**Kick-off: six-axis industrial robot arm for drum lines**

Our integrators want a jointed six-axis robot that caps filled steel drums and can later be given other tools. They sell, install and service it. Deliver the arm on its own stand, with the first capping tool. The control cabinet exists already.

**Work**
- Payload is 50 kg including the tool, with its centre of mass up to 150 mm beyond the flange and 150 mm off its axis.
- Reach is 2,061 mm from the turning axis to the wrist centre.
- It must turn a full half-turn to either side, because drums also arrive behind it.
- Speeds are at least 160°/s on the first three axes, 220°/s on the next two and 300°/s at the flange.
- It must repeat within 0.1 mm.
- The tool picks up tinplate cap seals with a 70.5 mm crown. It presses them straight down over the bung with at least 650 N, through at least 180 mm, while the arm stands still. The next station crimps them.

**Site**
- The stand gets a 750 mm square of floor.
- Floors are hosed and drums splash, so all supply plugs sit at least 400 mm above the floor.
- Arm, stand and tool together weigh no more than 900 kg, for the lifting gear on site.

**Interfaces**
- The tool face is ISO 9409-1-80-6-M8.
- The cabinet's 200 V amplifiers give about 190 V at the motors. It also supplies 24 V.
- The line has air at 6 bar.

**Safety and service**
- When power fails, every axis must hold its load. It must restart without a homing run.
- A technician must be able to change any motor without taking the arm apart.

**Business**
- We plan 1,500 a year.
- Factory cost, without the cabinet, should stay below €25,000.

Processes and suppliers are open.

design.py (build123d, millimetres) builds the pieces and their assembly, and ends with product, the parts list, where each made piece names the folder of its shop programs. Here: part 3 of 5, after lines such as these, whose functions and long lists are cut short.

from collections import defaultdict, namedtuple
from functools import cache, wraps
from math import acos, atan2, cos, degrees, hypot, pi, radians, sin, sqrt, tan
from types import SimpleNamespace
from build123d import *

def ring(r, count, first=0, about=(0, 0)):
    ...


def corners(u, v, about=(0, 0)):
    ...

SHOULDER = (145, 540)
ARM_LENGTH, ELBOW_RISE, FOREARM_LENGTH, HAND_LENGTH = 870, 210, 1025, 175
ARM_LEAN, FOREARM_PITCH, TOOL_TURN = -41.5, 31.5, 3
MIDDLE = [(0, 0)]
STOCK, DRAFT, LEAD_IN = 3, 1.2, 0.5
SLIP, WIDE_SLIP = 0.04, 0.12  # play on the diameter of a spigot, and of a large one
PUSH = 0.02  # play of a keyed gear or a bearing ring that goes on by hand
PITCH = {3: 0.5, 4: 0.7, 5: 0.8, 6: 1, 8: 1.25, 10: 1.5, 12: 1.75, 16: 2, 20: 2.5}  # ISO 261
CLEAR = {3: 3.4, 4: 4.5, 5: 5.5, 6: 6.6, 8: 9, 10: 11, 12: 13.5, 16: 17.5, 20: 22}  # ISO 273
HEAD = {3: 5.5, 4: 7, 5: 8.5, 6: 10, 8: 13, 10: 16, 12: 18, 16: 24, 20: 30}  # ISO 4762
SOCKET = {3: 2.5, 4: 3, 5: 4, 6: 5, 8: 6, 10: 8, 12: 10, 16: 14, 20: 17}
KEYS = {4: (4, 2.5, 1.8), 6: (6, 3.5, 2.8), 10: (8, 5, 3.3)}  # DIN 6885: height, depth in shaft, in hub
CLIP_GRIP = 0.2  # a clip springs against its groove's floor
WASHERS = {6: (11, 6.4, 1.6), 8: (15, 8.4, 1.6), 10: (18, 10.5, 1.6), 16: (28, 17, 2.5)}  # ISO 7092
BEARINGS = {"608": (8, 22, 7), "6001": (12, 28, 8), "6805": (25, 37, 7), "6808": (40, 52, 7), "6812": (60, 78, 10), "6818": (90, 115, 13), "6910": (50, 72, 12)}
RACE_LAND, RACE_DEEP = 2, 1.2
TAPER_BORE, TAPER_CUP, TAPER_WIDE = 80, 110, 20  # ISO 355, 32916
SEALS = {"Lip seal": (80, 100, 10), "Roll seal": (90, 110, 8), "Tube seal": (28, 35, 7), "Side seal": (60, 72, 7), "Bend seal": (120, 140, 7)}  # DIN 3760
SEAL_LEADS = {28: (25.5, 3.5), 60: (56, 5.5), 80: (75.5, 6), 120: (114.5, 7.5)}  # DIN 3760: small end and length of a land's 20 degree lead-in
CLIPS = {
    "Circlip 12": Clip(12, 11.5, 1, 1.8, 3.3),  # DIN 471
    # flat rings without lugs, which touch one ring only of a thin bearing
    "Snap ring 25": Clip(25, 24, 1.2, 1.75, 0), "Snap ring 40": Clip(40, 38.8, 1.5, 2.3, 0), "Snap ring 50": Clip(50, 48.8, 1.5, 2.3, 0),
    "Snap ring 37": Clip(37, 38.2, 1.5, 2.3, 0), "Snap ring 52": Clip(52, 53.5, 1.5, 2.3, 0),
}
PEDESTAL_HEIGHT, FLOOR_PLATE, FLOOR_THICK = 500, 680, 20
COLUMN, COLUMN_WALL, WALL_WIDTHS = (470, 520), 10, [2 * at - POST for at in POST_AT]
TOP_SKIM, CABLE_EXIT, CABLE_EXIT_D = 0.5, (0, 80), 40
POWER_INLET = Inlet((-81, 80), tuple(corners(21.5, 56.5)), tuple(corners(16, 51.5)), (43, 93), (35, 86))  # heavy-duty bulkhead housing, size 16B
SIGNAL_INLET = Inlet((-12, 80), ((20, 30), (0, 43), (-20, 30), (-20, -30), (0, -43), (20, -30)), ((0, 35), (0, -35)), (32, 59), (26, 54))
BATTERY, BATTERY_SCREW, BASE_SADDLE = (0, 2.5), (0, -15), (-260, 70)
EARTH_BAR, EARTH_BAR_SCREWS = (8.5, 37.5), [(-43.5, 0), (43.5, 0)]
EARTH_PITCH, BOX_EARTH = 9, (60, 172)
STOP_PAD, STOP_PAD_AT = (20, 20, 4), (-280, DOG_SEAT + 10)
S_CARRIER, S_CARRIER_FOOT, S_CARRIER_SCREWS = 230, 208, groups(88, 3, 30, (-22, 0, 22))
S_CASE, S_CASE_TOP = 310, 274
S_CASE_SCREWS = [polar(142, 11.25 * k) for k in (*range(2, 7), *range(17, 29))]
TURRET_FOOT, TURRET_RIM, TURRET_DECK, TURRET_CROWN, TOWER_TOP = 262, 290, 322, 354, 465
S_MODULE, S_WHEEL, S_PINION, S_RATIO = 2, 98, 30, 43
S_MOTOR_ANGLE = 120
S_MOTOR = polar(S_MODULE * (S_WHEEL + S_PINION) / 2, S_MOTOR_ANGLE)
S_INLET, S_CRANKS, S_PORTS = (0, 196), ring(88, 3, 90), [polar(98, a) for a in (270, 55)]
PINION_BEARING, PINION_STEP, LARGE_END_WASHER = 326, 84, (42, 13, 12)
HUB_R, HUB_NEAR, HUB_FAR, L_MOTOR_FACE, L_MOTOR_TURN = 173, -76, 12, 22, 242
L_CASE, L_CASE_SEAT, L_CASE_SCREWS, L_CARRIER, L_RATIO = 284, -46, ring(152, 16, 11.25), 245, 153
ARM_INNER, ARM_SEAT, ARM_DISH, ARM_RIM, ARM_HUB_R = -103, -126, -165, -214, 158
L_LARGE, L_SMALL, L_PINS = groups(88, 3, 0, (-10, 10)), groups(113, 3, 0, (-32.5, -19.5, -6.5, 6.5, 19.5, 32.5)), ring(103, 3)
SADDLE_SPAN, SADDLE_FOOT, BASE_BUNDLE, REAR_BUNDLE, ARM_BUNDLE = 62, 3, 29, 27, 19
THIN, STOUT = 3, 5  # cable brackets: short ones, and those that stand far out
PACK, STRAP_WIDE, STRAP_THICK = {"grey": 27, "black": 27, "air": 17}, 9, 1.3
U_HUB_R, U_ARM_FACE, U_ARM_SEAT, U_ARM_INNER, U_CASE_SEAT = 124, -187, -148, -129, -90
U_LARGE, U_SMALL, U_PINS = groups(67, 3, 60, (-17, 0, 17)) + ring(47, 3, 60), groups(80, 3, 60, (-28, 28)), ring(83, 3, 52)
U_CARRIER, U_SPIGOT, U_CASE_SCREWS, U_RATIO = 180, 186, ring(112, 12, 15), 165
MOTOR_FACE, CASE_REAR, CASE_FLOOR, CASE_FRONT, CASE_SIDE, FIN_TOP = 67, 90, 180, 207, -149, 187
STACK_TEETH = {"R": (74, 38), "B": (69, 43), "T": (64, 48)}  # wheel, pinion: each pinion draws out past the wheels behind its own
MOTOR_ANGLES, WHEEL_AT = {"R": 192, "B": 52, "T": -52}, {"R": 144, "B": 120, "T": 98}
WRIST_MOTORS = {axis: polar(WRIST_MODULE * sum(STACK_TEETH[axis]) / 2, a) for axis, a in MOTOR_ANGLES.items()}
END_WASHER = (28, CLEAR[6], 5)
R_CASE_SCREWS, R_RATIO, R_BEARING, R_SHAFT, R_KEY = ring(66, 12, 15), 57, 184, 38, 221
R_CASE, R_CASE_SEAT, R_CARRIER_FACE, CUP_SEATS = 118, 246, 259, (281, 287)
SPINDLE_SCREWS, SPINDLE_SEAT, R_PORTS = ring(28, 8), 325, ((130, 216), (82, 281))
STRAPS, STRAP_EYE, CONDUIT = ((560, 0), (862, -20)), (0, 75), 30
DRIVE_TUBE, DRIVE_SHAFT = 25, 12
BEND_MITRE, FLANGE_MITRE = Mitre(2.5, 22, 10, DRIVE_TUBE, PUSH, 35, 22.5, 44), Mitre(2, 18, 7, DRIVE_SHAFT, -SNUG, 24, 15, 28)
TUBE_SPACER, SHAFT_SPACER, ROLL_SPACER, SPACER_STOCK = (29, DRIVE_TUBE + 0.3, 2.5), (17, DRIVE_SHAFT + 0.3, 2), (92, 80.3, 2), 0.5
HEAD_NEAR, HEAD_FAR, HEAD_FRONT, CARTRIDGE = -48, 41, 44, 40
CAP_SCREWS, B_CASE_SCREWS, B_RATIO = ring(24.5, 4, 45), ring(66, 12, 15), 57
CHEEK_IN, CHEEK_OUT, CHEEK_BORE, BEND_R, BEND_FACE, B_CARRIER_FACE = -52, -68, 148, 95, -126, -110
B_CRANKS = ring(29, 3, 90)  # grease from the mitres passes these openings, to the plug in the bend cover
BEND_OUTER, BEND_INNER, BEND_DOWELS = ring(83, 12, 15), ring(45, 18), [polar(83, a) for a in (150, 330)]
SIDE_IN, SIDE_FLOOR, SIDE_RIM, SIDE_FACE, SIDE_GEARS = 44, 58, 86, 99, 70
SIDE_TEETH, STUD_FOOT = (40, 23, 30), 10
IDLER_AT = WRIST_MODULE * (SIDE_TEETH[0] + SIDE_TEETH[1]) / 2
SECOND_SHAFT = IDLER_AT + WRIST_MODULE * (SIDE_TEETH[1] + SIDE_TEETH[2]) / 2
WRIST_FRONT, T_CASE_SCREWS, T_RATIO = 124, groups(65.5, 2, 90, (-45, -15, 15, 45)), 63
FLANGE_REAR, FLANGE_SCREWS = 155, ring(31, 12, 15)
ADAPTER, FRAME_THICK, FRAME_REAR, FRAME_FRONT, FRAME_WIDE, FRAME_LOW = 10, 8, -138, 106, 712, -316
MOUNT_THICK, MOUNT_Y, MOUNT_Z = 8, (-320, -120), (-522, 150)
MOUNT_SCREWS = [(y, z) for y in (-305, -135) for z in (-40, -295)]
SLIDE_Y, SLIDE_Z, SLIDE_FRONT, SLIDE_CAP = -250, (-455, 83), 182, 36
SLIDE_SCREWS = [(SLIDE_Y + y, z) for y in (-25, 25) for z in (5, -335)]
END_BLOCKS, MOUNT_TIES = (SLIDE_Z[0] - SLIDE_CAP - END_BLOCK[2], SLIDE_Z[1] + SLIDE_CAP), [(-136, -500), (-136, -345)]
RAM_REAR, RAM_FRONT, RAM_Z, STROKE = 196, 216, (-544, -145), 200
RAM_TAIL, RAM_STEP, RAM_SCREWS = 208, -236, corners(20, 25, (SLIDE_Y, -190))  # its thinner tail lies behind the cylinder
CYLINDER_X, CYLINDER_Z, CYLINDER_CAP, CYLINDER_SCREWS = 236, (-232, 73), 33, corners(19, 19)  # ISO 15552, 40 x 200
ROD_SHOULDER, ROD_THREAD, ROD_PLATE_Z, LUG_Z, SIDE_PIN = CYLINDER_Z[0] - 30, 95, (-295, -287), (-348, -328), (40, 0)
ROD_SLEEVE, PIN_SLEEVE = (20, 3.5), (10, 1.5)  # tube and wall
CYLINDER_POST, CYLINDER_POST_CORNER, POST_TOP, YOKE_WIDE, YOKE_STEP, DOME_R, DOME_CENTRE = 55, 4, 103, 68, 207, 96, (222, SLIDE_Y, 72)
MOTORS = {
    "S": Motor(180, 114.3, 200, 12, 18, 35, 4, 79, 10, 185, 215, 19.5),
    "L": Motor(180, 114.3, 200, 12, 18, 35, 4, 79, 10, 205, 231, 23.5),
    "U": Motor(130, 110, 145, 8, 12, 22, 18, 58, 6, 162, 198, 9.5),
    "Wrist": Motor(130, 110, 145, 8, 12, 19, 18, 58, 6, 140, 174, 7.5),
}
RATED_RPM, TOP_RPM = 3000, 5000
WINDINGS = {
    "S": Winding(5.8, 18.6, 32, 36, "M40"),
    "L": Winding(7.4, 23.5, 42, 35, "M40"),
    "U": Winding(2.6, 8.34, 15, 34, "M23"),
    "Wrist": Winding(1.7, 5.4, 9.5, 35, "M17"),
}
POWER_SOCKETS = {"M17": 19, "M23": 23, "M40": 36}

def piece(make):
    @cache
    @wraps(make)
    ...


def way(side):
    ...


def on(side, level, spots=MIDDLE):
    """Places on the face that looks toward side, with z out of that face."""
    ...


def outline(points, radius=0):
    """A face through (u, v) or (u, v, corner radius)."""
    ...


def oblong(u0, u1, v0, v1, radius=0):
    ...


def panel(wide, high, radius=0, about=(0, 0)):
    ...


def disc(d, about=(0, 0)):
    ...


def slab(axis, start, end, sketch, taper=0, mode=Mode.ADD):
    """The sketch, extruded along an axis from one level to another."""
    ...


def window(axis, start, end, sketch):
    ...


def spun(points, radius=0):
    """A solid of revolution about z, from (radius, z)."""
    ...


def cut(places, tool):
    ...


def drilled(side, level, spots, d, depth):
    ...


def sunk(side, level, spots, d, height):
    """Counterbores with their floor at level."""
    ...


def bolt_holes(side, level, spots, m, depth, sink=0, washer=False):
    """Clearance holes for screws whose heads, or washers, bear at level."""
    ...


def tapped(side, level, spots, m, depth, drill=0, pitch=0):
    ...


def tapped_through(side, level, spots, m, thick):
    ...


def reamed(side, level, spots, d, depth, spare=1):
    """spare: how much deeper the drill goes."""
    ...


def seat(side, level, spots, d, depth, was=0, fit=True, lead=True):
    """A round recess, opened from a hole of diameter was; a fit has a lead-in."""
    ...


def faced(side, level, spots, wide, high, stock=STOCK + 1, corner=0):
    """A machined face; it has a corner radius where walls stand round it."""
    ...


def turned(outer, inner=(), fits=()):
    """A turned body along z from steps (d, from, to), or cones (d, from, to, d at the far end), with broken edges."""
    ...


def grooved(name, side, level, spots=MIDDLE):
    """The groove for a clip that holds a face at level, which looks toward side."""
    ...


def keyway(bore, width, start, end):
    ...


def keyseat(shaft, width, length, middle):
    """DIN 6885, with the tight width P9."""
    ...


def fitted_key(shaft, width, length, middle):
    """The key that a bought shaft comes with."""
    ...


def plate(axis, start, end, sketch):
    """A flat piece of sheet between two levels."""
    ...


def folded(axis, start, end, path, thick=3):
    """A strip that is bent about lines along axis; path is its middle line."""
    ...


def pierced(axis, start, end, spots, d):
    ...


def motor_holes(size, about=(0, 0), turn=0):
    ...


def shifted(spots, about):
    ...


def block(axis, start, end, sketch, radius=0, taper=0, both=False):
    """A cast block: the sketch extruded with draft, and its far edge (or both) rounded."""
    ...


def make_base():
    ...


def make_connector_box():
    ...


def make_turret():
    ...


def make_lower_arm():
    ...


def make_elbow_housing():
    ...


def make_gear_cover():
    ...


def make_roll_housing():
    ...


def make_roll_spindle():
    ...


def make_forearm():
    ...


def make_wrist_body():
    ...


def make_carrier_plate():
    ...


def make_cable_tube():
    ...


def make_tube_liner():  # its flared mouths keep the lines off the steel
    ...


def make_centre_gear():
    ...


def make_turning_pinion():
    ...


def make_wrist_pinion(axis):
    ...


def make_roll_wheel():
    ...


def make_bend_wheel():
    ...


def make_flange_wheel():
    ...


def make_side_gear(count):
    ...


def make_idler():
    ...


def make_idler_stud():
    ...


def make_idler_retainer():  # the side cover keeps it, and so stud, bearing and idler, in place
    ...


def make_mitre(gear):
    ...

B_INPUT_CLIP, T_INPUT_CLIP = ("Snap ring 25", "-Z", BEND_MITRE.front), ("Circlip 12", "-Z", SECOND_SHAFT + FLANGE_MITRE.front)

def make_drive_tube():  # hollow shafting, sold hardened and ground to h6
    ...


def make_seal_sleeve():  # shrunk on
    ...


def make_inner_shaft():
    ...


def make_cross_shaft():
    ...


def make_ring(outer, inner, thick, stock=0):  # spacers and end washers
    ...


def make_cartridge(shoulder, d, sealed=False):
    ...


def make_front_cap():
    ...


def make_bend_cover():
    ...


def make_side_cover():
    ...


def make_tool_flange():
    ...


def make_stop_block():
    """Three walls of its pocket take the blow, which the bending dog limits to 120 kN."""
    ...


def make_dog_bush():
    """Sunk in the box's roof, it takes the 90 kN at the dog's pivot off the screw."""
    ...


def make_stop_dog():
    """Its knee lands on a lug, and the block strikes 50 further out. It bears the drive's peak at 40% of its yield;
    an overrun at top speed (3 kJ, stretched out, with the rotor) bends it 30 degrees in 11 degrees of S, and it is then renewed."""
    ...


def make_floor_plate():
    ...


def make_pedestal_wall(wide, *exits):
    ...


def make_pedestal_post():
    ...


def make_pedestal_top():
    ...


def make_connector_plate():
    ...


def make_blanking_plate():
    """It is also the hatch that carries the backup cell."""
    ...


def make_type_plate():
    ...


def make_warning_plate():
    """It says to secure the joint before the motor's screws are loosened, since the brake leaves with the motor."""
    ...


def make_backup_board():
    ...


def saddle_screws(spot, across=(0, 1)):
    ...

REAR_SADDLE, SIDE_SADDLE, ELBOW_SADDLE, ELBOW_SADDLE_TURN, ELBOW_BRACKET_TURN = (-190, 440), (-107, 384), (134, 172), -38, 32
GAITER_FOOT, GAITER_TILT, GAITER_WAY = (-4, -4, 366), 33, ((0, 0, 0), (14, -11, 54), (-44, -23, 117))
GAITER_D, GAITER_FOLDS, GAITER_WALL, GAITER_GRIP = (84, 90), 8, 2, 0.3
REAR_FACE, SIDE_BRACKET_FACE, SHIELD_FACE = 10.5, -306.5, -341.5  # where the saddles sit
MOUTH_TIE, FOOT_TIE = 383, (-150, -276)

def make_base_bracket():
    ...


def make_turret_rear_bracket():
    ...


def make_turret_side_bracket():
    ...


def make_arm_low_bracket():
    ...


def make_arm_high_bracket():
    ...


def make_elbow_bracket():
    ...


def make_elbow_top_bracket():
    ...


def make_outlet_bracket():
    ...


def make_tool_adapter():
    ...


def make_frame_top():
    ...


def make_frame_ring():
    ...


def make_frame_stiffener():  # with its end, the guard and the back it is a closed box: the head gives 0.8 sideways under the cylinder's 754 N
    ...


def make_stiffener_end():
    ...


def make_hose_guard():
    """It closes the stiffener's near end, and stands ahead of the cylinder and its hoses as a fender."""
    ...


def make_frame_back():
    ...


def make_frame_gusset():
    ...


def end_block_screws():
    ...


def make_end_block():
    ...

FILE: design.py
@piece
def make_slide_mount():
    front = FRAME_FRONT + MOUNT_THICK
    with BuildPart() as mount:
        plate("X", FRAME_FRONT, front, oblong(*MOUNT_Y, *MOUNT_Z, 5))
        for low, high in ((25, 115), (-270, -70), (-480, -355)):
            window("X", FRAME_FRONT, front, oblong(MOUNT_Y[0] + 45, MOUNT_Y[1] - 45, low, high, 8))
        pierced("X", FRAME_FRONT, front, SLIDE_SCREWS + end_block_screws(), CLEAR[8])
        for spot in MOUNT_TIES:
            window("X", FRAME_FRONT, front, panel(8, 12, 1, spot))
        tapped_through("-X", FRAME_FRONT, MOUNT_SCREWS, 8, MOUNT_THICK)
    return mount.part


SLIDE_TOP = SLIDE_Z[1] + SLIDE_CAP
YOKE_SCREWS = [(165, SLIDE_Y - 18), (165, SLIDE_Y + 18)]
YOKE_SEATS = 133, 139  # under the heads of the screws into the slide's cap and into the cylinder
LUG_SEAT, LUG_SCREWS = RAM_FRONT + 33, [(SLIDE_Y + y, sum(LUG_Z) / 2) for y in (-16, 16)]
SEAL_HEAD, SEAL_HEAD_SCREWS, HEAD_TOP, HEAD_SEAT = (RAM_REAR + 7, SLIDE_Y), [(0, -22), (0, 22)], RAM_Z[0] - THIN, -15
HEAD_D, HEAD_NECK, HEAD_SHOULDER, HEAD_LENGTH = 82, 66, 19, 64
CUP_FLOOR, CUP, CAP_SENSOR, SENSOR_LENGTH = -58, (72, 74), (-26.5, 0), 70  # for the 70.5 crown of a 2 inch cap seal, whose skirt stays outside
MAGNET, MAGNET_LEAD = (25, 20), (-10.5, 0)
MAGNET_SEAT = CUP_FLOOR + 0.3 + MAGNET[1]  # the gap keeps the stroke's force off the magnet, and its remanence off the cap


@cache
def yoke_skin():
    half = YOKE_WIDE / 2
    plan = outline([(146, -half, 8), (CYLINDER_X + half, -half, 22), (CYLINDER_X + half, half, 22), (146, half, 8)])
    with BuildPart() as skin:
        add(block("Z", POST_TOP - STOCK, DOME_CENTRE[2] + DOME_R + 1, Pos(0, SLIDE_Y) * plan, taper=DRAFT))
        with Locations(DOME_CENTRE):
            Sphere(DOME_R, rotation=(0, 90, 0), mode=Mode.INTERSECT)
        fillet(skin.faces().filter_by(GeomType.SPHERE).edges(), 4)
    return skin.part


@piece
def make_cylinder_yoke():
    with BuildPart() as yoke:
        add(yoke_skin())
        faced("-Z", POST_TOP, [(YOKE_STEP, SLIDE_Y)], 132, YOKE_WIDE + 4, STOCK)
        faced("-Z", SLIDE_TOP, [(YOKE_STEP - 42, SLIDE_Y)], 84, YOKE_WIDE + 24, SLIDE_TOP - POST_TOP, 10)
        for level, spots, foot, m in zip(YOKE_SEATS, (YOKE_SCREWS, shifted(CYLINDER_SCREWS, (CYLINDER_X, SLIDE_Y))), (SLIDE_TOP, POST_TOP), (8, 6)):
            bolt_holes("+Z", level, spots, m, level - foot, 30)
    return yoke.part


@piece
def make_cylinder_post():
    with BuildPart() as post:
        slab("Z", CYLINDER_Z[1], POST_TOP, panel(CYLINDER_POST, CYLINDER_POST, CYLINDER_POST_CORNER))
        seat("-Z", CYLINDER_Z[1], MIDDLE, 35, 4.5)
        bolt_holes("-Z", CYLINDER_Z[1], CYLINDER_SCREWS, 6, POST_TOP - CYLINDER_Z[1])
    return post.part


@piece
def make_rod_plate():
    """Tied to the lug by the side pin, it keeps the rod's nuts from working loose."""
    flank = [(RAM_FRONT + 1 - CYLINDER_X, 25, 2), (12, 25, 20), (SIDE_PIN[0] + 18, 14, 12)]
    with BuildPart() as eye:
        plate("Z", *ROD_PLATE_Z, outline(flank + [(x, -y, r) for x, y, r in flank[::-1]]))
        pierced("Z", *ROD_PLATE_Z, MIDDLE, CLEAR[12])
        bolt_holes("+Z", ROD_PLATE_Z[1], [SIDE_PIN], 6, ROD_PLATE_Z[1] - ROD_PLATE_Z[0])
    return eye.part


@piece
def make_distance_tube(d, wall):
    with BuildPart() as tube:
        slab("Z", LUG_Z[1], ROD_PLATE_Z[0], disc(d))
        window("Z", LUG_Z[1], ROD_PLATE_Z[0], disc(d - 2 * wall))
    return tube.part


@piece
def make_ram():
    with BuildPart() as ram:
        slab("X", RAM_REAR, RAM_FRONT, oblong(SLIDE_Y - 30, SLIDE_Y + 30, *RAM_Z))
        faced("+X", RAM_TAIL, [(SLIDE_Y, RAM_STEP + 57)], 84, 114, RAM_FRONT - RAM_TAIL, 10)
        bolt_holes("+X", RAM_TAIL - 6, RAM_SCREWS, 6, 6, 6)
        tapped_through("+X", RAM_FRONT, LUG_SCREWS, 6, RAM_FRONT - RAM_REAR)
        tapped("-Z", RAM_Z[0], shifted(SEAL_HEAD_SCREWS, SEAL_HEAD), 6, 16)
    return ram.part


@piece
def make_rod_lug():
    (low, high), rear, nose = LUG_Z, RAM_FRONT - CYLINDER_X, SIDE_PIN[0] + 11
    with BuildPart() as eye:
        slab("Z", low, high, outline([(rear, -30, 2), (nose, -30, 7), (nose, 30, 7), (rear, 30, 2)]))
        chamfer(eye.faces().sort_by(Axis.Z)[-1].edges(), 1)
        bolt_holes("+Z", high, MIDDLE, 12, high - low)
        bolt_holes("+Z", high, [SIDE_PIN], 6, high - low)
        bolt_holes("+X", LUG_SEAT - CYLINDER_X, shifted(LUG_SCREWS, (-SLIDE_Y, 0)), 6, LUG_SEAT - RAM_FRONT, 38)
    return eye.part


@piece
def make_head_plate():
    """It covers the head, and its cheek guards the sensor's plug."""
    half, rear, cheek = HEAD_D / 2, -HEAD_D / 2 - 2, 26
    with BuildPart() as cover:
        folded("X", rear, half + 2, [(half, THIN / 2), (THIN / 2 - half, THIN / 2), (THIN / 2 - half, 50)])
        slab("Z", -1, 60, outline([(rear, -half - 1), (cheek, -half - 1), (cheek, -30), (half + 2, -18, 8), (half + 2, half, 20), (rear, half, 6)]), mode=Mode.INTERSECT)
        window("Z", 0, THIN, oblong(CAP_SENSOR[0] - 10, MAGNET_LEAD[0] + 3.5, -11, 11, 3))
        pierced("Z", 0, THIN, SEAL_HEAD_SCREWS, CLEAR[6])
    return cover.part


@piece
def make_seal_head():
    """An electromagnet holds a tinplate cap seal in the cup, and is switched off once that is pressed over a drum's bung; the line's next station crimps it."""
    pocket = MAGNET[0] + 0.5
    with BuildPart() as head:
        turned([(HEAD_D, -HEAD_LENGTH, -HEAD_SHOULDER), (HEAD_D, -HEAD_SHOULDER, -3, HEAD_NECK), (HEAD_NECK, -3, 0)],
               [(CUP[1], -HEAD_LENGTH, CUP_FLOOR, CUP[0]), (pocket, CUP_FLOOR, MAGNET_SEAT), (0, MAGNET_SEAT, 0)])  # the cup
        sunk("-Z", HEAD_SEAT, SEAL_HEAD_SCREWS, 13, HEAD_SEAT - CUP_FLOOR)
        bolt_holes("-Z", HEAD_SEAT, SEAL_HEAD_SCREWS, 6, -HEAD_SEAT)
        bolt_holes("+Z", MAGNET_SEAT + 24, MIDDLE, 4, 24, -24 - MAGNET_SEAT)
        drilled("+Z", 0, [MAGNET_LEAD], 6, 1 - MAGNET_SEAT)
        tapped("+Z", 0, [CAP_SENSOR], 8, 2 - CUP_FLOOR, pitch=1)
    return head.part


# ---------------------------------------------------------------- bought units


def power_socket(size):
    """Mouth of a motor's power socket: distance from its axis, and level."""
    motor = MOTORS[size]
    return motor.side / 2 + (34 if motor.side > 150 else 20), (40 if motor.side > 150 else 24) - motor.body


def encoder_socket(size):
    motor = MOTORS[size]
    return 54, 12 - motor.length


def shaft_screw(size):
    return 12 if MOTORS[size].shaft > 30 else 6


def brake_level(motor):
    return round(-0.62 * motor.body)


def motor_section(motor, less=0):
    with BuildSketch() as section:
        add(panel(motor.side - 2 - less, motor.side - 2 - less, 6))
        with Locations(ring(motor.circle / 2 + 1.6 * motor.screw, 4, 45)):
            Circle(2.6 * motor.screw + less / 2, mode=Mode.SUBTRACT)
    return section.face()


@piece
def make_motor_stator(size):
    motor = MOTORS[size]
    rear, half = brake_level(motor), motor.side / 2
    with BuildPart() as stator:
        slab("Z", -motor.flange, 0, panel(motor.side, motor.side, 0.13 * motor.side))
        slab("Z", 0, 4, disc(motor.pilot - SLIP))
        slab("Z", rear, -motor.flange, motor_section(motor))
        cut([Rot(0, 0, 90 * k) * Pos(half - 1, y * half) for k in range(4) for y in (-0.4, -0.25, 0.25, 0.4)], block("Z", rear + 8, -motor.flange - 6, panel(4, 4)))
        window("Z", rear, -motor.flange - 8, disc(0.5 * motor.side + 1))
        window("Z", rear, 4, disc(motor.shaft + 8.1))
        pierced("Z", -motor.flange, 0, motor_holes(size), CLEAR[motor.screw])
    return stator.part


@piece
def make_motor_rotor(size):
    motor = MOTORS[size]
    rear, front, key = brake_level(motor) + 0.2, -motor.flange - 8.2, 0.6 * (motor.reach - motor.shoulder)
    with BuildPart() as rotor:
        turned([(12, 10 - motor.length, rear - 26), (0.5 * motor.side, rear - 26, rear - 20), (24, rear - 20, rear), (0.5 * motor.side, rear, front),
                (motor.shaft + 8, front, motor.shoulder), (motor.shaft, motor.shoulder, motor.reach)])
        fitted_key(motor.shaft, motor.key, key, motor.reach - 3 - key / 2)
        tapped("+Z", motor.reach, MIDDLE, shaft_screw(size), 24 if motor.shaft > 30 else 18)
    return rotor.part


@piece
def make_motor_brake(size):
    motor = MOTORS[size]
    front, (reach, level), plug = brake_level(motor), power_socket(size), POWER_SOCKETS[WINDINGS[size].plug]
    with BuildPart() as brake:
        slab("Z", front - 10, front, motor_section(motor))
        add(block("Z", front - 10, -motor.body, motor_section(motor, 4)) & spun([(0, -motor.body), (0.42 * motor.side, -motor.body), (0.62 * motor.side, 26 - motor.body), (0.62 * motor.side, front), (0, front)]))
        cut([Rot(0, 0, 90 * k) * Pos(motor.side / 2, 12 * j) for k in (1, 2, 3) for j in range(-2, 3)], block("Z", -motor.body, front - 22, panel(22, 5)))
        add(block("X", motor.side / 2 - 16, reach - 12, panel(plug + 16, plug + 12, 4, (0, level))))
        slab("X", reach - 12, reach, disc(plug, (0, level)))
        add([Pos(*spot, -motor.body - 4) * Solid.make_cylinder(4.25, 8) for spot in ring(0.38 * motor.side, 4, 55)])  # tie screws
        window("Z", front - 27, front - 19, disc(0.5 * motor.side + 2))
        window("Z", -motor.body, front, disc(26))
    return brake.part


@piece
def make_motor_encoder(size):
    motor = MOTORS[size]
    reach, level = encoder_socket(size)
    with BuildPart() as encoder:
        add(block("Z", -motor.body, -motor.length, disc(84), 5))
        add(Rot(0, 0, 35) * block("X", 30, reach, disc(14, (0, level))))
        window("Z", 8 - motor.length, -motor.body, disc(13))
        pierced("Z", -motor.length, 3 - motor.length, ring(32, 4), 7)
    return encoder.part


@piece
def make_s_case():
    with BuildPart() as case:
        turned([(S_CASE - WIDE_SLIP, 216, S_CASE_TOP)], [(S_CARRIER + 0.06, 216, 230), (214, 230, 260), (S_CARRIER + 0.06, 260, S_CASE_TOP)])
        tapped("+Z", S_CASE_TOP, S_CASE_SCREWS, 12, 26)
    return case.part


@piece
def make_s_carrier():
    with BuildPart() as carrier:
        turned([(S_CARRIER - SLIP, S_CARRIER_FOOT, 229.9), (213, 229.9, 260.1), (S_CARRIER - SLIP, 260.1, 290)], [(84, S_CARRIER_FOOT, 270), (100.1, 270, 290)])
        bolt_holes("+Z", 268, S_CARRIER_SCREWS, 16, 60, 22)
        pierced("Z", S_CARRIER_FOOT, 290, S_CRANKS, 30)
    return carrier.part


@piece
def make_s_input():
    with BuildPart() as sleeve:
        turned([(100, 270.1, 292), (108, 292, 302), (100, 302, 321), (97, 321, 325), (90, 325, 338)], [(84, 270.1, 338)])
        fitted_key(100, 10, 16, 311)
    return sleeve.part


@piece
def make_l_case():
    with BuildPart() as case:
        turned([(L_CASE - WIDE_SLIP, 32, -L_CASE_SEAT), (325, -L_CASE_SEAT, 62), (L_CASE, 62, 101)], [(L_CARRIER + 0.06, 32, 50), (228, 50, 80), (L_CARRIER + 0.06, 80, 101)])
        bolt_holes("+Z", 62, L_CASE_SCREWS, 12, 16)
    return case.part


@piece
def make_l_carrier():
    with BuildPart() as carrier:
        turned([(L_CARRIER - SLIP, 8, 49.9), (227, 49.9, 80.1), (L_CARRIER - WIDE_SLIP, 80.1, -ARM_SEAT)], [(54, 8, 62), (40.1, 62, -ARM_SEAT)])
        pierced("Z", -ARM_SEAT - 6, -ARM_SEAT, ring(78, 3, 60), 60)  # crankshaft openings, which pass the grease
        tapped("+Z", -ARM_SEAT, L_LARGE, 16, 26)
        tapped("+Z", -ARM_SEAT, L_SMALL, 10, 20)
        reamed("+Z", -ARM_SEAT, L_PINS, 8, 13)
    return carrier.part


INPUT_GEARS = {"L": (50, 40, 130), "U": (34, 26, 128)}  # hub, teeth and far end


@piece
def make_input_gear(size):
    motor = MOTORS[size]
    hub, gear, end = INPUT_GEARS[size]
    with BuildPart() as pinion:
        turned([(hub, motor.shoulder, motor.reach + 4), (gear - 8, motor.reach + 4, end - 18), (gear, end - 18, end)], [(motor.shaft, motor.shoulder, motor.reach + 1), (CLEAR[shaft_screw(size)], motor.reach + 1, end)])
        keyway(motor.shaft, motor.key, motor.shoulder, motor.reach)
    return pinion.part


@piece
def make_u_case():
    with BuildPart() as case:
        turned([(U_SPIGOT - WIDE_SLIP, 78, -U_CASE_SEAT), (244, -U_CASE_SEAT, 108), (204, 108, 127)], [(166.1, 78, 92), (152, 92, 106), (U_CARRIER + 0.06, 106, 127)])
        bolt_holes("+Z", 108, U_CASE_SCREWS, 10, 18)
    return case.part


@piece
def make_u_carrier():
    with BuildPart() as carrier:
        turned([(166, 60, 91.9), (151, 91.9, 106.1), (U_CARRIER - WIDE_SLIP, 106.1, -U_ARM_SEAT)], [(38, 60, 64), (26.1, 64, -U_ARM_SEAT)])
        pierced("Z", -U_ARM_SEAT - 6, -U_ARM_SEAT, ring(56, 3), 46)
        tapped("+Z", -U_ARM_SEAT, U_LARGE, 10, 22)
        tapped("+Z", -U_ARM_SEAT, U_SMALL, 8, 20)
        reamed("+Z", -U_ARM_SEAT, U_PINS, 8, 13)
    return carrier.part


@piece
def make_r_case():
    with BuildPart() as case:
        turned([(R_CASE, 208, R_CASE_SEAT - 12), (146, R_CASE_SEAT - 12, R_CASE_SEAT), (R_CASE - SLIP, R_CASE_SEAT, 256)], [(100.06, 208, 220), (92, 220, 240), (100.06, 240, 256)])
        bolt_holes("-Z", R_CASE_SEAT - 12, R_CASE_SCREWS, 6, 12)
    return case.part


@piece
def make_r_output():
    with BuildPart() as output:
        turned([(100 - SLIP, 206, 219.9), (91, 219.9, 240.1), (100 - SLIP, 240.1, R_CARRIER_FACE), (40 - SLIP, R_CARRIER_FACE, R_CARRIER_FACE + 3)],
               [(48.1, 206, 214), (56.1, 214, 228), (48.1, 228, 237), (28, 237, R_CARRIER_FACE + 3)])
        tapped("+Z", R_CARRIER_FACE, SPINDLE_SCREWS, 10, 16.5)
    return output.part


@piece
def make_r_input():
    with BuildPart() as sleeve:
        turned([(48, 206, 214.05), (56, 214.05, 227.95), (48, 227.95, 236)], [(R_SHAFT, 206, 236)])
        keyway(R_SHAFT, 6, 206, 236)
    return sleeve.part


@piece
def make_b_case():
    land = SEALS["Bend seal"][0]
    small, lead = SEAL_LEADS[land]
    with BuildPart() as case:
        turned([(100 - SLIP, 44, -HEAD_NEAR), (144, -HEAD_NEAR, 58), (land, 58, 100 - lead), (land, 100 - lead, 100, small)],
               [(40, 44, 47), (30.1, 47, 52), (104.06, 52, 66), (94, 66, 86), (104.06, 86, 100)])
        bolt_holes("+Z", 58, B_CASE_SCREWS, 5, 10)
        pierced("Z", 44, 52, B_CRANKS, 12)
    return case.part


@piece
def make_b_carrier():
    with BuildPart() as carrier:
        turned([(104 - SLIP, 53, 65.9), (93, 65.9, 86.1), (104 - SLIP, 86.1, -B_CARRIER_FACE)], [(36.1, 53, 100), (0, 100, -B_CARRIER_FACE)])
        tapped("+Z", -B_CARRIER_FACE, BEND_INNER, 5, 12)
        pierced("Z", 53, -B_CARRIER_FACE, B_CRANKS, 14)
        drilled("+Y", 52, [(0, 103)], 4, 20)
    return carrier.part


@piece
def make_b_input():
    shoulder = BEND_MITRE.back + TUBE_SPACER[2]
    with BuildPart() as shaft:
        turned([(DRIVE_TUBE, BEND_MITRE.front - 3.5, shoulder), (30, shoulder, 52.1), (36, 52.1, 99.9)])
        keyseat(DRIVE_TUBE, 4, 16, 33)
        grooved(*B_INPUT_CLIP)
    return shaft.part


@piece
def make_t_case():
    with BuildPart() as case:
        turned([(90 - SLIP, 120.5, WRIST_FRONT), (142, WRIST_FRONT, 134), (120, 134, HAND_LENGTH - 10)],
               [(80.1, 120.5, 132), (77, 132, 142), (96.1, 142, 154), (101, 154, HAND_LENGTH - 10)])
        bolt_holes("+Z", 134, T_CASE_SCREWS, 5, 10)
    return case.part


@piece
def make_t_carrier():
    with BuildPart() as carrier:
        turned([(80, 121, 131.9), (76, 131.9, 142.1), (96, 142.1, FLANGE_REAR)], [(16.1, 121, 126), (21, 126, 150), (8, 150, 152), (40, 152, FLANGE_REAR)])
        bolt_holes("-Z", FLANGE_REAR - 15, FLANGE_SCREWS, 6, 15, 20)
    return carrier.part


@piece
def make_t_input():
    rear, shoulder = SECOND_SHAFT + FLANGE_MITRE.front - 3, SECOND_SHAFT + FLANGE_MITRE.back + SHAFT_SPACER[2]
    with BuildPart() as shaft:
        turned([(DRIVE_SHAFT, rear, shoulder), (16, shoulder, 126.1), (20.9, 126.1, 149.9)])
        keyseat(DRIVE_SHAFT, 4, 12, SECOND_SHAFT + 22)
        tapped("-Z", rear, MIDDLE, 4, 8)
        grooved(*T_INPUT_CLIP)
    return shaft.part


@piece
def make_slide_rail():
    rear = FRAME_FRONT + MOUNT_THICK
    with BuildPart() as rail:
        slab("Z", *SLIDE_Z, oblong(rear, SLIDE_FRONT, SLIDE_Y - 40, SLIDE_Y + 40, 3))
        window("Z", *SLIDE_Z, oblong(rear + 20, SLIDE_FRONT - 8, SLIDE_Y - 30, SLIDE_Y + 30))
        window("Z", *SLIDE_Z, panel(20, 20, 0, (SLIDE_FRONT, SLIDE_Y)))
        for spot in corners(14, 40, ((rear + SLIDE_FRONT) / 2, SLIDE_Y)):
            window("Z", *SLIDE_Z, panel(5, 8, 0, spot))
        for spot in corners(4, 40, ((rear + SLIDE_FRONT) / 2, SLIDE_Y)) + corners(26, 40, ((rear + SLIDE_FRONT) / 2, SLIDE_Y)):
            window("Z", *SLIDE_Z, panel(2, 3, 0, spot))
        tapped("-X", rear, SLIDE_SCREWS, 8, 14)
    return rail.part


@piece
def make_slide_cap():
    with BuildPart() as cap:
        slab("Z", 0, SLIDE_CAP, oblong(FRAME_FRONT + MOUNT_THICK, SLIDE_FRONT + 10, SLIDE_Y - 41, SLIDE_Y + 41, 3))
        tapped("+Z", SLIDE_CAP, YOKE_SCREWS, 8, 18)
    return cap.part


@piece
def make_slide_carriage():
    with BuildPart() as carriage:
        for rear, front, half in ((SLIDE_FRONT - 24, SLIDE_FRONT - 8.05, 29.95), (SLIDE_FRONT - 9, SLIDE_FRONT + 1, 9.5), (SLIDE_FRONT + 0.05, RAM_REAR, 36)):
            slab("Z", RAM_Z[1] - 110, RAM_Z[1], oblong(rear, front, SLIDE_Y - half, SLIDE_Y + half))
        tapped("+X", RAM_REAR, RAM_SCREWS, 6, 9)
    return carriage.part


JUNCTION_Z = -261
JUNCTION_SCREWS, JUNCTION_SOCKETS = corners(80, 29, (0, JUNCTION_Z)), [(FRAME_FRONT + 38, JUNCTION_Z + z) for z in (-33, -11, 11, 33)]
SWITCH_SLOT, SWITCHES = 15, (CYLINDER_Z[1] - 66, CYLINDER_Z[1] - 66 - STROKE)
CYLINDER_PORTS = [(CYLINDER_X, CYLINDER_Z[0] + 16), (CYLINDER_X, CYLINDER_Z[1] - 16)]


@piece
def make_cylinder_body():
    low, high = CYLINDER_Z
    with BuildPart() as body:
        slab("Z", low, high, panel(54, 54, 6))
        for z in (low + 3, high - 4):
            window("Z", z, z + 1, (panel(56, 56) - panel(52, 52, 5)).face())
        window("Z", low + 4, high - 4, panel(6, 10, 0, (SWITCH_SLOT, 27)))
        slab("Z", low - 21.3, high + 4, disc(35 - WIDE_SLIP))
        for _, z in CYLINDER_PORTS:
            slab("Y", 20, 43, disc(14, (0, z)))
            window("Y", 0, 43, disc(5, (0, z)))
        window("Z", low + CYLINDER_CAP, high - CYLINDER_CAP, disc(40))
        window("Z", low + 12, high - 12, disc(22))
        window("Z", ROD_SHOULDER, low + 12, disc(16.1))
        tapped("+Z", high, CYLINDER_SCREWS, 6, 16)
        tapped("-Z", low, CYLINDER_SCREWS, 6, 16)
    return body.part


@piece
def make_cylinder_rod():
    top = CYLINDER_Z[1] - CYLINDER_CAP
    with BuildPart() as rod:
        turned([(12, ROD_SHOULDER - ROD_THREAD, ROD_SHOULDER), (16, ROD_SHOULDER, top - 39), (39.9, top - 39, top)])
    return rod.part


@piece
def make_cylinder_switch():
    with BuildPart() as switch:
        slab("Z", 0, 28, oblong(SWITCH_SLOT - 3, SWITCH_SLOT + 3, 22, 33, 0.5))
    return switch.part


@piece
def make_holding_magnet():
    with BuildPart() as magnet:
        turned([(MAGNET[0], -MAGNET[1], 0)])
        tapped("+Z", 0, MIDDLE, 4, 8)
    return magnet.part


def hexagon(flats):
    return outline(ring(flats / sqrt(3), 6))

@piece
def make_screw(m, length):
    with BuildPart() as screw:
        turned([(m, -length, 0), (HEAD[m], 0, m)])
        window("Z", 0.45 * m, m, hexagon(SOCKET[m]))
    return screw.part


@piece
def make_washer_screw(m, length):
    """Its origin is under the washer, which is captive on the rolled thread."""
    across, _, thick = WASHERS[m]
    with BuildPart() as screw:
        turned([(m, thick - length, 0), (across, 0, thick), (HEAD[m], thick, thick + m)])
        window("Z", thick + 0.45 * m, thick + m, hexagon(SOCKET[m]))
    return screw.part


@piece
def make_button_screw():
    with BuildPart() as screw:
        turned([(4, -10, 0), (7.6, 0, 0.6), (7.6, 0.6, 2.2, 3.6)])
        window("Z", 0.7, 2.2, hexagon(2.5))
    return screw.part


@piece
def make_sleeve(outer, inner, length):
    with BuildPart() as sleeve:
        turned([(outer, 0, length)], [(inner, 0, length)])
    return sleeve.part


@piece
def make_nut(m, flats, thick):
    with BuildPart() as nut:
        slab("Z", 0, thick, hexagon(flats))
        window("Z", 0, thick, disc(m))
    return nut.part


@piece
def make_lock_nut():
    with BuildPart() as nut:
        slab("Z", 0, 4.7, hexagon(8))
        slab("Z", 4.7, 6.2, disc(7.5))
        window("Z", 0, 6.2, disc(5))
    return nut.part


@piece
def make_grease_plug(m):
    with BuildPart() as plug:
        turned([(m, -8, 0)])
        window("Z", -4, 0, hexagon(m / 2))
    return plug.part


@piece
def make_key(width, length):
    with BuildPart() as key:
        with BuildSketch():
            SlotOverall(length, width)
        extrude(amount=KEYS[width][0])
        chamfer(key.edges().filter_by(Plane.XY), width / 20)
    return key.part


@piece
def make_inner_ring(size):
    bore, outside, width = BEARINGS[size]
    land = bore + 0.32 * (outside - bore)
    with BuildPart() as race:
        turned([(land, 0, RACE_LAND), (land - RACE_DEEP, RACE_LAND, width - RACE_LAND), (land, width - RACE_LAND, width)], [(bore, 0, width)])
    return race.part


@piece
def make_outer_ring(size):  # with its balls and seals
    bore, outside, width = BEARINGS[size]
    seal, lip, edge = bore + 0.32 * (outside - bore) + 0.1, bore + 0.68 * (outside - bore), RACE_LAND + 0.03
    with BuildPart() as race:
        turned([(outside, 0, width)], [(lip, 0, 0.4), (seal, 0.4, edge), (seal - RACE_DEEP, edge, width - edge), (seal, width - edge, width - 0.4), (lip, width - 0.4, width)])
    return race.part


@piece
def make_taper_cone():
    with BuildPart() as cone:
        turned([(88, 0, 1), (100.35, 1, 16, 106.9), (94, 16, TAPER_WIDE)], [(TAPER_BORE, 0, TAPER_WIDE)])  # with its rollers
    return cone.part


@piece
def make_taper_cup():
    with BuildPart() as cup:
        turned([(TAPER_CUP, 0, 16)], [(100, 0, 16, 107)])
    return cup.part


@piece
def make_lip_seal(shaft, outer, wide):
    """Its open side, toward the grease, is at z = 0."""
    r, high = shaft / 2, (outer - shaft) / 2
    section = [(1, 0), (1, 1), (0.1, 1), (-0.1 / high, 0.4), (0.2, 0.3), (0.3, 0.8), (0.8, 0.8), (0.8, 0)]
    with BuildPart() as seal:
        add(spun([(r + u * high, v * wide) for u, v in section]))
    return seal.part


@piece
def make_clip(clip):
    bore = clip.groove - CLIP_GRIP if clip.groove < clip.d else clip.groove + CLIP_GRIP - 2 * clip.wide
    with BuildPart() as spring:
        with BuildSketch():
            Circle(bore / 2 + clip.wide)
            if clip.lug:
                add(disc(bore + 2 * clip.lug) & oblong(-1.4 * clip.lug, 1.4 * clip.lug, -bore, 0))
                with Locations([(side * 0.85 * clip.lug, -bore / 2 - 0.4 * clip.lug) for side in (1, -1)]):
                    Circle(clip.lug / 4, mode=Mode.SUBTRACT)
            Circle(bore / 2, mode=Mode.SUBTRACT)
            add(oblong(-1.5, 1.5, -bore, 0), mode=Mode.SUBTRACT)
        extrude(amount=clip.thick)
    return spring.part


@piece
def make_stop_pad():
    with BuildPart() as pad:
        slab("Z", 0, STOP_PAD[2], panel(*STOP_PAD[:2], 2))
    return pad.part


@piece
def make_grommet():
    with BuildPart() as grommet:
        turned([(CABLE_EXIT_D + 6, -3, 0), (CABLE_EXIT_D, 0, COLUMN_WALL), (CABLE_EXIT_D + 6, COLUMN_WALL, COLUMN_WALL + 3)], [(30, -3, COLUMN_WALL + 3)])
    return grommet.part


@piece
def make_buffer(high):
    with BuildPart() as buffer:
        turned([(8, -14, 0), (25, 0, high)])
    return buffer.part


@piece
def make_saddle(bundle):
    r = bundle / 2
    with BuildPart() as saddle:
        slab("X", -8, 8, outline([(-r - 1.5, 0), (r + 1.5, 0), (r + 1.5, bundle + 1.5, r + 1.4), (-r - 1.5, bundle + 1.5, r + 1.4)]))
        slab("Z", 0, SADDLE_FOOT, panel(16, SADDLE_SPAN + 14, 3))
        window("X", -8, 8, outline([(-r, 0), (r, 0), (r, bundle, r - 0.1), (-r, bundle, r - 0.1)]))
        pierced("Z", 0, SADDLE_FOOT, saddle_screws((0, 0)), CLEAR[5])
    return saddle.part


@piece
def make_strap():
    with BuildPart() as strap:
        slab("X", -6, 6, oblong(-4, 4, 0, STRAP_EYE[1]))
        for wall, mode in ((2.6, Mode.ADD), (0, Mode.SUBTRACT)):
            slab("X", -6, 6, disc(100 + wall), mode=mode)
            slab("X", -6, 6, disc(CONDUIT + wall, STRAP_EYE), mode=mode)
    return strap.part


@piece
def make_pack_strap(strap):
    """It goes round the bracket and the whole pack, and once round each line."""
    loop, ends = outline(list(strap.loop)), (-STRAP_WIDE / 2, STRAP_WIDE / 2)
    with BuildPart() as band:
        slab("X", *ends, Face(loop.outer_wire().offset_2d(STRAP_THICK)))
        window("X", *ends, loop)
        for wall, mode in ((2 * STRAP_THICK, Mode.ADD), (0, Mode.SUBTRACT)):
            for d, eye in zip(PACK.values(), strap.eyes):
                slab("X", *ends, disc(d + wall, eye), mode=mode)
    return band.part


@piece
def make_gaiter():
    """The ribbed mouth in which the lines turn from the axis to the rear; its slit springs shut on the bracket's finger."""
    spine, (small, large), count = Edge.make_bezier(*GAITER_WAY), GAITER_D, 2 * GAITER_FOLDS
    with BuildPart() as gaiter:
        for wall, mode in ((0, Mode.ADD), (GAITER_WALL, Mode.SUBTRACT)):
            folds = [Pos(spine @ (k / count)) * Rot(0, GAITER_TILT * (1 - 2 * k / count), 0) * disc(small + (large - small) * k / count - 4 * (k % 2) - 2 * wall) for k in range(count + 1)]
            flanks = [Face.make_surface_from_curves(a.edge(), b.edge()) for a, b in zip(folds, folds[1:])]
            add(Pos(GAITER_FOOT) * Rot(0, -GAITER_TILT, 0) * Solid(Shell([folds[0], *flanks, folds[-1]])), mode=mode)
        window("Y", REAR_FACE + GAITER_GRIP, REAR_FACE + STOUT - GAITER_GRIP, oblong(-130, 0, 360, MOUTH_TIE + 13))
    return gaiter.part


LATCH_LEVEL, LATCH_BARB = 16, 0.6


@piece
def make_inlet(inlet):
    wide, high = inlet.body
    with BuildPart() as socket:
        slab("Z", 0, 4, outline(list(inlet.flange), 4))
        slab("Z", 4, 26, panel(wide, high, 4))
        slab("Z", -14, 0, panel(inlet.window[0] - 1, inlet.window[1] - 2, 2))
        window("Z", 14, 26, panel(wide - 8, high - 8, 2))
        pierced("Z", 0, 4, inlet.screws, CLEAR[4])
        for side in (1, -1):
            window("Z", 8, LATCH_LEVEL, panel(2, 18, 0, (side * wide / 2, 0)))
    return socket.part


@piece
def make_hood(inlet):
    wide, half = (size / 2 for size in inlet.body)
    lever = [(-1, 70), (-1, 60), (0.5, 60), (0.5, LATCH_LEVEL), (-LATCH_BARB, LATCH_LEVEL), (-LATCH_BARB, 14), (0.5, 10), (2, 10), (2, 70)]
    with BuildPart() as hood:
        add(block("X", -wide, wide, outline([(-half, 26), (half, 26), (half, 92, 8), (-half / 4, 92, 8), (-half, 62, 8)]), 3, both=True))
        slab("Z", 14, 26, panel(2 * wide - 8, 2 * half - 8, 2))
        slab("Z", 90, 108, Pos(0, half - 21) * hexagon(2 * wide - 9))
        for side in (1, -1):
            slab("Y", -8, 8, outline([(side * (wide + x), z) for x, z in lever]))
    return hood.part


@piece
def make_junction_box():
    with BuildPart() as box:
        add(block("X", FRAME_FRONT, FRAME_FRONT + 60, panel(190, 100, 8, (0, JUNCTION_Z)), 4))
        slab("Z", JUNCTION_Z - 65, JUNCTION_Z - 50, disc(24, (FRAME_FRONT + 32, 0)))
        for spot in JUNCTION_SOCKETS:
            slab("Y", -103, -95, disc(8, spot))
        tapped("-X", FRAME_FRONT, JUNCTION_SCREWS, 8, 12)
    return box.part


@piece
def make_user_socket():
    with BuildPart() as socket:
        turned([(25, -14, 0), (30, 0, 22)])
        slab("Z", 0, 4, panel(36, 36, 4))
        pierced("Z", 0, 4, corners(14, 14), CLEAR[3])
    return socket.part


@piece
def make_air_inlet():
    with BuildPart() as union:
        slab("Z", 0, 8, hexagon(21))
        slab("Z", -20, 18, disc(14))
        window("Z", -20, 18, disc(6))
    return union.part


@piece
def make_board_post():
    with BuildPart() as post:
        slab("Z", 0, 10, hexagon(5.5))
        slab("Z", -4, 0, disc(3))
        window("Z", 2, 10, disc(3))
    return post.part


@piece
def make_earth_bar():
    """Its clamp screws look past the connector plate's lower edge, where nothing stands in a driver's way."""
    with BuildPart() as bar:
        slab("Z", 0, 12, panel(98, 10, 1))
        tapped_through("-Z", 0, EARTH_BAR_SCREWS, 5, 12)
        for k in range(8):
            slab("Y", 0, -8, disc(6, (EARTH_PITCH * (k - 3.5), 7)))
    return bar.part


@piece
def make_battery_clip():
    with BuildPart() as clip:
        slab("X", -6, 6, disc(16.5, (0, 8.25)))
        slab("Z", 0, 2, oblong(-6, 6, -20, -3))
        window("X", -6, 6, disc(14.5, (0, 8.25)))
        pierced("Z", 0, 2, [BATTERY_SCREW], CLEAR[4])
    return clip.part


# ---------------------------------------------------------------- frames of the links, in the working pose

BEND = 90 + FOREARM_PITCH
FLOOR = Location()
BASE = Pos(0, 0, PEDESTAL_HEIGHT)
HUB = BASE * Pos(SHOULDER[0], 0, SHOULDER[1])
ARM = HUB * Rot(0, ARM_LEAN - 90, 0)
ARM_TOP = ARM * Pos(ARM_LENGTH, 0, 0)
ELBOW = ARM_TOP * Rot(0, 90 - ARM_LEAN - FOREARM_PITCH, 0)
ROLL = ELBOW * Pos(0, 0, ELBOW_RISE)
CENTRE = ROLL * Pos(FOREARM_LENGTH, 0, 0)
WRIST = CENTRE * Rot(0, BEND, 0)
FLANGE = WRIST * Rot(-TOOL_TURN, 0, 0)
TOOL = FLANGE * Pos(HAND_LENGTH, 0, 0) * Rot(0, -90, 0)
SHIELD = ELBOW * Rot(0, ELBOW_BRACKET_TURN, 0)
AHEAD, BEHIND, NEAR, FAR = (on(side, 0)[0] for side in ("+X", "-X", "-Y", "+Y"))


def spin(angle):
    return Rot(0, 0, angle)


def meshing(phase, toward, count, other):
    """Turn of a gear with other teeth that lies toward that angle from a gear turned by phase."""
    return toward + 180 + 180 / other - (phase - toward) * count / other


S_DRIVE = BASE * on("-Z", TOWER_TOP, [S_MOTOR])[0]
S_SHAFT = S_DRIVE * spin(-meshing(0, S_MOTOR_ANGLE, S_WHEEL, S_PINION))
MOTOR_AT = {"S": S_DRIVE * spin(180), "L": HUB * on("-Y", L_MOTOR_FACE)[0] * spin(L_MOTOR_TURN), "U": ELBOW * NEAR * spin(180)}
SHAFT_AT = {"S": S_SHAFT, "L": MOTOR_AT["L"], "U": MOTOR_AT["U"]}
for axis, spot in WRIST_MOTORS.items():
    seat_at = ROLL * on("+X", MOTOR_FACE, [spot])[0]
    MOTOR_AT[axis] = seat_at * spin(90 * (axis == "R"))
    SHAFT_AT[axis] = seat_at * spin(meshing(0, MOTOR_ANGLES[axis], *STACK_TEETH[axis]))
FIRST_PHASE = 180 / FLANGE_MITRE.teeth - BEND
IDLER_PHASE = meshing(FIRST_PHASE, 0, *SIDE_TEETH[:2])
SECOND_PHASE = meshing(IDLER_PHASE, 0, *SIDE_TEETH[1:])
IDLER = WRIST * Pos(IDLER_AT, 0, 0) * FAR
SECOND = WRIST * Pos(SECOND_SHAFT, 0, 0)
B_INPUT = CENTRE * NEAR * spin(180 / BEND_MITRE.teeth)
T_INPUT = WRIST * AHEAD * spin(180 / FLANGE_MITRE.teeth - SECOND_PHASE)


def spot_of(frame, *local):
    return [round(v, 3) for v in (frame * Pos(*(local or (0, 0, 0)))).position]


def toward(frame, local):
    local = way(local) if isinstance(local, str) else Vector(local).normalized()
    return [round(v, 6) for v in (frame * Pos(local)).position - frame.position]


# ---------------------------------------------------------------- list of pieces

BLUE, BLACK = "#1f5cc0 paint", "black paint"
GEAR_STEEL, SHEET, CAST_ALUMINIUM, ALUMINIUM, STAINLESS = "case-hardening steel 16MnCr5", "mild steel S235", "aluminium A356", "aluminium 6061-T6", "stainless steel 304"
STRONG_SHEET = "structural steel S355"
PIECES, SHAPES = {}, {}


def made(name, material, finish, make, *sizes):
    PIECES[name] = {"folder": name.lower().replace(" ", "_"), "material": material, "finish": finish}
    SHAPES[name] = lambda: make(*sizes)


def bought(name, sold_as, make, *sizes, **facts):
    PIECES[name] = {"bought": sold_as, **facts}
    SHAPES[name] = lambda: make(*sizes)


def thread(d, start, end, male=True, pitch=0):
    return {"male": male, "d": d, "pitch": pitch or PITCH[d], "from": [0, 0, start], "to": [0, 0, end]}


made("Floor plate", SHEET, BLACK, make_floor_plate)
made("Pedestal side", SHEET, BLACK, make_pedestal_wall, WALL_WIDTHS[0], CABLE_EXIT)
made("Pedestal front", SHEET, BLACK, make_pedestal_wall, WALL_WIDTHS[1])
made("Pedestal post", SHEET, "#8b8880 paint", make_pedestal_post)
made("Pedestal top", SHEET, "#7d6a60 paint", make_pedestal_top)
made("Base", "cast iron", BLUE, make_base)
made("Connector box", "ductile iron", BLUE, make_connector_box)
made("Connector plate", SHEET, BLUE, make_connector_plate)
made("Blanking plate", SHEET, BLUE, make_blanking_plate)
made("Type plate", "aluminium 5052-H32", "aluminium", make_type_plate)
made("Warning plate", "aluminium 5052-H32", "yellow paint", make_warning_plate)
made("Backup board", "FR4", "green plastic", make_backup_board)
made("Stop dog", STRONG_SHEET, "zinc steel", make_stop_dog)
made("Dog bush", "alloy steel 42CrMo4", "zinc steel", make_dog_bush)
made("Stop block", "steel C45", BLUE, make_stop_block)
made("Carrier plate", "steel C45", BLUE, make_carrier_plate)
made("Cable tube", "steel C45", "blackened steel", make_cable_tube)
made("Tube liner", "acetal (POM)", "black plastic", make_tube_liner)
made("Centre gear", GEAR_STEEL, "steel", make_centre_gear)
made("Turning pinion", GEAR_STEEL, "steel", make_turning_pinion)
made("Large end washer", STRONG_SHEET, "steel", make_ring, *LARGE_END_WASHER)
made("Turret", "ductile iron", BLUE, make_turret)
made("Lower arm", CAST_ALUMINIUM, BLUE, make_lower_arm)
made("Elbow housing", CAST_ALUMINIUM, BLUE, make_elbow_housing)
made("Gear cover", CAST_ALUMINIUM, BLUE, make_gear_cover)
made("Roll housing", CAST_ALUMINIUM, BLUE, make_roll_housing)
made("Roll spindle", "steel C45", BLUE, make_roll_spindle)
made("Roll spacer", SHEET, "steel", make_ring, *ROLL_SPACER, SPACER_STOCK)
made("Roll pinion", GEAR_STEEL, "steel", make_wrist_pinion, "R")
made("Bend pinion", GEAR_STEEL, "steel", make_wrist_pinion, "B")
made("Flange pinion", GEAR_STEEL, "steel", make_wrist_pinion, "T")
made("End washer", STRONG_SHEET, "steel", make_ring, *END_WASHER)
made("Roll wheel", GEAR_STEEL, "steel", make_roll_wheel)
made("Bend wheel", GEAR_STEEL, "steel", make_bend_wheel)
made("Flange wheel", GEAR_STEEL, "steel", make_flange_wheel)
made("Forearm", CAST_ALUMINIUM, BLUE, make_forearm)
made("Drive tube", "hardened shaft steel", "steel", make_drive_tube)
made("Seal sleeve", "bearing steel 100Cr6", "ground steel", make_seal_sleeve)
made("Inner shaft", "hardened shaft steel", "steel", make_inner_shaft)
made("Tube spacer", SHEET, "steel", make_ring, *TUBE_SPACER, SPACER_STOCK)
made("Shaft spacer", SHEET, "steel", make_ring, *SHAFT_SPACER, SPACER_STOCK)
made("Bend mitre gear", GEAR_STEEL, "steel", make_mitre, BEND_MITRE)
made("Flange mitre gear", GEAR_STEEL, "steel", make_mitre, FLANGE_MITRE)
made("Front cap", "steel C45", BLUE, make_front_cap)
made("Wrist body", CAST_ALUMINIUM, BLUE, make_wrist_body)
made("Bend cartridge", "steel C45", "steel", make_cartridge, HEAD_FAR, 60 - PUSH, True)
made("Flange cartridge", "steel C45", "steel", make_cartridge, SIDE_FLOOR, 58)
made("Cross shaft", "hardened shaft steel", "steel", make_cross_shaft)
made("First side gear", GEAR_STEEL, "steel", make_side_gear, SIDE_TEETH[0])
made("Idler gear", GEAR_STEEL, "steel", make_idler)
made("Second side gear", GEAR_STEEL, "steel", make_side_gear, SIDE_TEETH[2])
made("Idler stud", "alloy steel 42CrMo4", "steel", make_idler_stud)
made("Idler retainer", "steel C45", "steel", make_idler_retainer)
made("Bend cover", CAST_ALUMINIUM, BLUE, make_bend_cover)
made("Side cover", CAST_ALUMINIUM, BLUE, make_side_cover)
made("Tool flange", "steel C45", "blackened steel", make_tool_flange)
made("Base bracket", STRONG_SHEET, BLACK, make_base_bracket)
made("Turret rear bracket", STRONG_SHEET, BLACK, make_turret_rear_bracket)
made("Turret side bracket", STRONG_SHEET, BLACK, make_turret_side_bracket)
made("Arm low bracket", STRONG_SHEET, BLACK, make_arm_low_bracket)
made("Arm high bracket", STRONG_SHEET, BLACK, make_arm_high_bracket)
made("Elbow bracket", STRONG_SHEET, BLACK, make_elbow_bracket)
made("Elbow top bracket", STRONG_SHEET, BLACK, make_elbow_top_bracket)
made("Outlet bracket", STRONG_SHEET, BLACK, make_outlet_bracket)
made("Tool adapter", ALUMINIUM, "aluminium", make_tool_adapter)
made("Frame top", STAINLESS, "stainless steel", make_frame_top)
made("Frame back", STAINLESS, "stainless steel", make_frame_back)
made("Frame gusset", STAINLESS, "stainless steel", make_frame_gusset)
made("Frame ring", STAINLESS, "stainless steel", make_frame_ring)
made("Frame stiffener", STAINLESS, "stainless steel", make_frame_stiffener)
made("Stiffener end", STAINLESS, "stainless steel", make_stiffener_end)
made("End block", ALUMINIUM, "aluminium", make_end_block)
made("Slide mount", STAINLESS, "stainless steel", make_slide_mount)
made("Hose guard", STAINLESS, "stainless steel", make_hose_guard)
made("Cylinder yoke", CAST_ALUMINIUM, "light grey paint", make_cylinder_yoke)
made("Cylinder post", ALUMINIUM, "aluminium", make_cylinder_post)
made("Rod plate", STAINLESS, "stainless steel", make_rod_plate)
made("Rod sleeve", STAINLESS, "stainless steel", make_distance_tube, *ROD_SLEEVE)
made("Pin sleeve", STAINLESS, "stainless steel", make_distance_tube, *PIN_SLEEVE)
made("Head plate", STAINLESS, "stainless steel", make_head_plate)
made("Ram", ALUMINIUM, "aluminium", make_ram)
made("Rod lug", ALUMINIUM, "aluminium", make_rod_lug)
made("Seal head", "acetal (POM)", "white plastic", make_seal_head)

for size, winding in WINDINGS.items():
    sold_as = (f"AC servo motor 200 V {winding.kw} kW {winding.torque} N m {winding.amps} A at {RATED_RPM} rpm, up to {TOP_RPM} rpm, "
               f"back EMF {winding.emf} V/krpm, flange {MOTORS[size].side}, with 24 V brake and absolute encoder")
    for part, make, share in (("stator", make_motor_stator, 0.54), ("rotor", make_motor_rotor, 0.22), ("brake", make_motor_brake, 0.21), ("encoder", make_motor_encoder, 0.03)):
        bought(f"{size} motor {part}", sold_as, make, size, material="steel", finish="steel" if part == "rotor" else BLACK, grams=round(1000 * share * MOTORS[size].kg))

for axis, sold_as, parts in (
    ("S", f"hollow cycloidal reducer with main bearings, 2450 N m, {S_RATIO} to 1", ((make_s_case, 17), (make_s_carrier, 21), (make_s_input, 1.2))),
    ("L", f"cycloidal reducer size 320 with main bearings, 3136 N m, {L_RATIO} to 1", ((make_l_case, 13), (make_l_carrier, 31), (lambda: make_input_gear("L"), 1))),
    ("U", f"cycloidal reducer size 125 with main bearings, 1225 N m, {U_RATIO} to 1", ((make_u_case, 5.5), (make_u_carrier, 12), (lambda: make_input_gear("U"), 0.4))),
    ("R", f"hollow cycloidal reducer set with keyed bore, without main bearing, 268 N m, {R_RATIO} to 1", ((make_r_case, 1.8), (make_r_output, 2.2), (make_r_input, 0.22))),
    ("B", f"compact cycloidal reducer with main bearings, case hardened, plunge ground and left bare for a lip seal, 268 N m, {B_RATIO} to 1", ((make_b_case, 1.9), (make_b_carrier, 3), (make_b_input, 0.5))),
    ("T", f"compact cycloidal reducer with main bearings, 167 N m, {T_RATIO} to 1", ((make_t_case, 1.9), (make_t_carrier, 1.3), (make_t_input, 0.1))),
):
    for part, (make, kg) in zip(("case", "carrier", "input"), parts):
        shown = part == "case" and axis not in "RB"
        bought(f"{axis} reducer {part}", sold_as, make, material="steel", finish=BLUE if shown else "steel", grams=round(1000 * kg))

for size, (bore, outside, width) in BEARINGS.items():
    facts = {"material": "bearing steel", "finish": "ground steel"} if bore > 25 else {}
    for part, make in (("inner", make_inner_ring), ("outer", make_outer_ring)):
        bought(f"Bearing {size} {part} ring", f"thin section bearing {bore} x {outside} x {width}, radial" if facts else f"BEARING {size}", make, size, **facts)
# Back to back, their loads act 45 apart: the forearm's 1550 N m at full power is 34 kN on each, against 125 kN static.
for part, make in (("cone", make_taper_cone), ("cup", make_taper_cup)):
    bought(f"Taper bearing {part}", "taper roller bearing 32916, 80 x 110 x 20", make, material="bearing steel", finish="ground steel")
for name, size in SEALS.items():
    bought(name, "rotary shaft seal {} x {} x {}, type A, nbr".format(*size), make_lip_seal, *size, material="rubber NBR", finish="black rubber", grams=round(size[1] * size[2] / 25))
for name, clip in CLIPS.items():
    kind = "shaft circlip DIN 471" if clip.lug else "shaft snap ring (circlip without lugs) WR" if clip.groove < clip.d else "bore snap ring (circlip without lugs) BR"
    bought(name, f"{kind} {clip.d} x {clip.thick}, groove {clip.groove} x {clip.thick + 0.1:g}", make_clip, clip, material="spring steel", finish="blackened spring steel", flexible=True)

for width, length in ((4, 12), (4, 16), (6, 20)):
    bought(f"Key {width}x{length}", f"parallel key DIN6885 A {width} x {width} x {length}, steel C45", make_key, width, length, material="steel", finish="steel")
for name, inlet, poles in (("Power", POWER_INLET, "size 16B, crimp modules with 3 poles 70 A, 3 poles 40 A, 4 poles 16 A, 21 poles 10 A and leading earth, 250 V"), ("Signal", SIGNAL_INLET, "24 crimp poles 50 V 5 A")):
    bought(f"{name} inlet", f"heavy-duty bulkhead socket, {poles}", make_inlet, inlet, material="aluminium", finish="light grey paint", grams=round(3.5 * inlet.body[1]))
    bought(f"{name} hood", f"heavy-duty hood plug with locking levers, {poles}", make_hood, inlet, material="aluminium", finish="light grey paint", grams=5 * inlet.body[1])

SLIDE, CYLINDER = "linear guide unit 80 x 68 x 610 with carriage and end buffers", "ISO air cylinder 40 x 200 with long rod thread and push-in flow controls, 754 N at 6 bar"
ZINC = {"material": "steel", "finish": "zinc steel"}
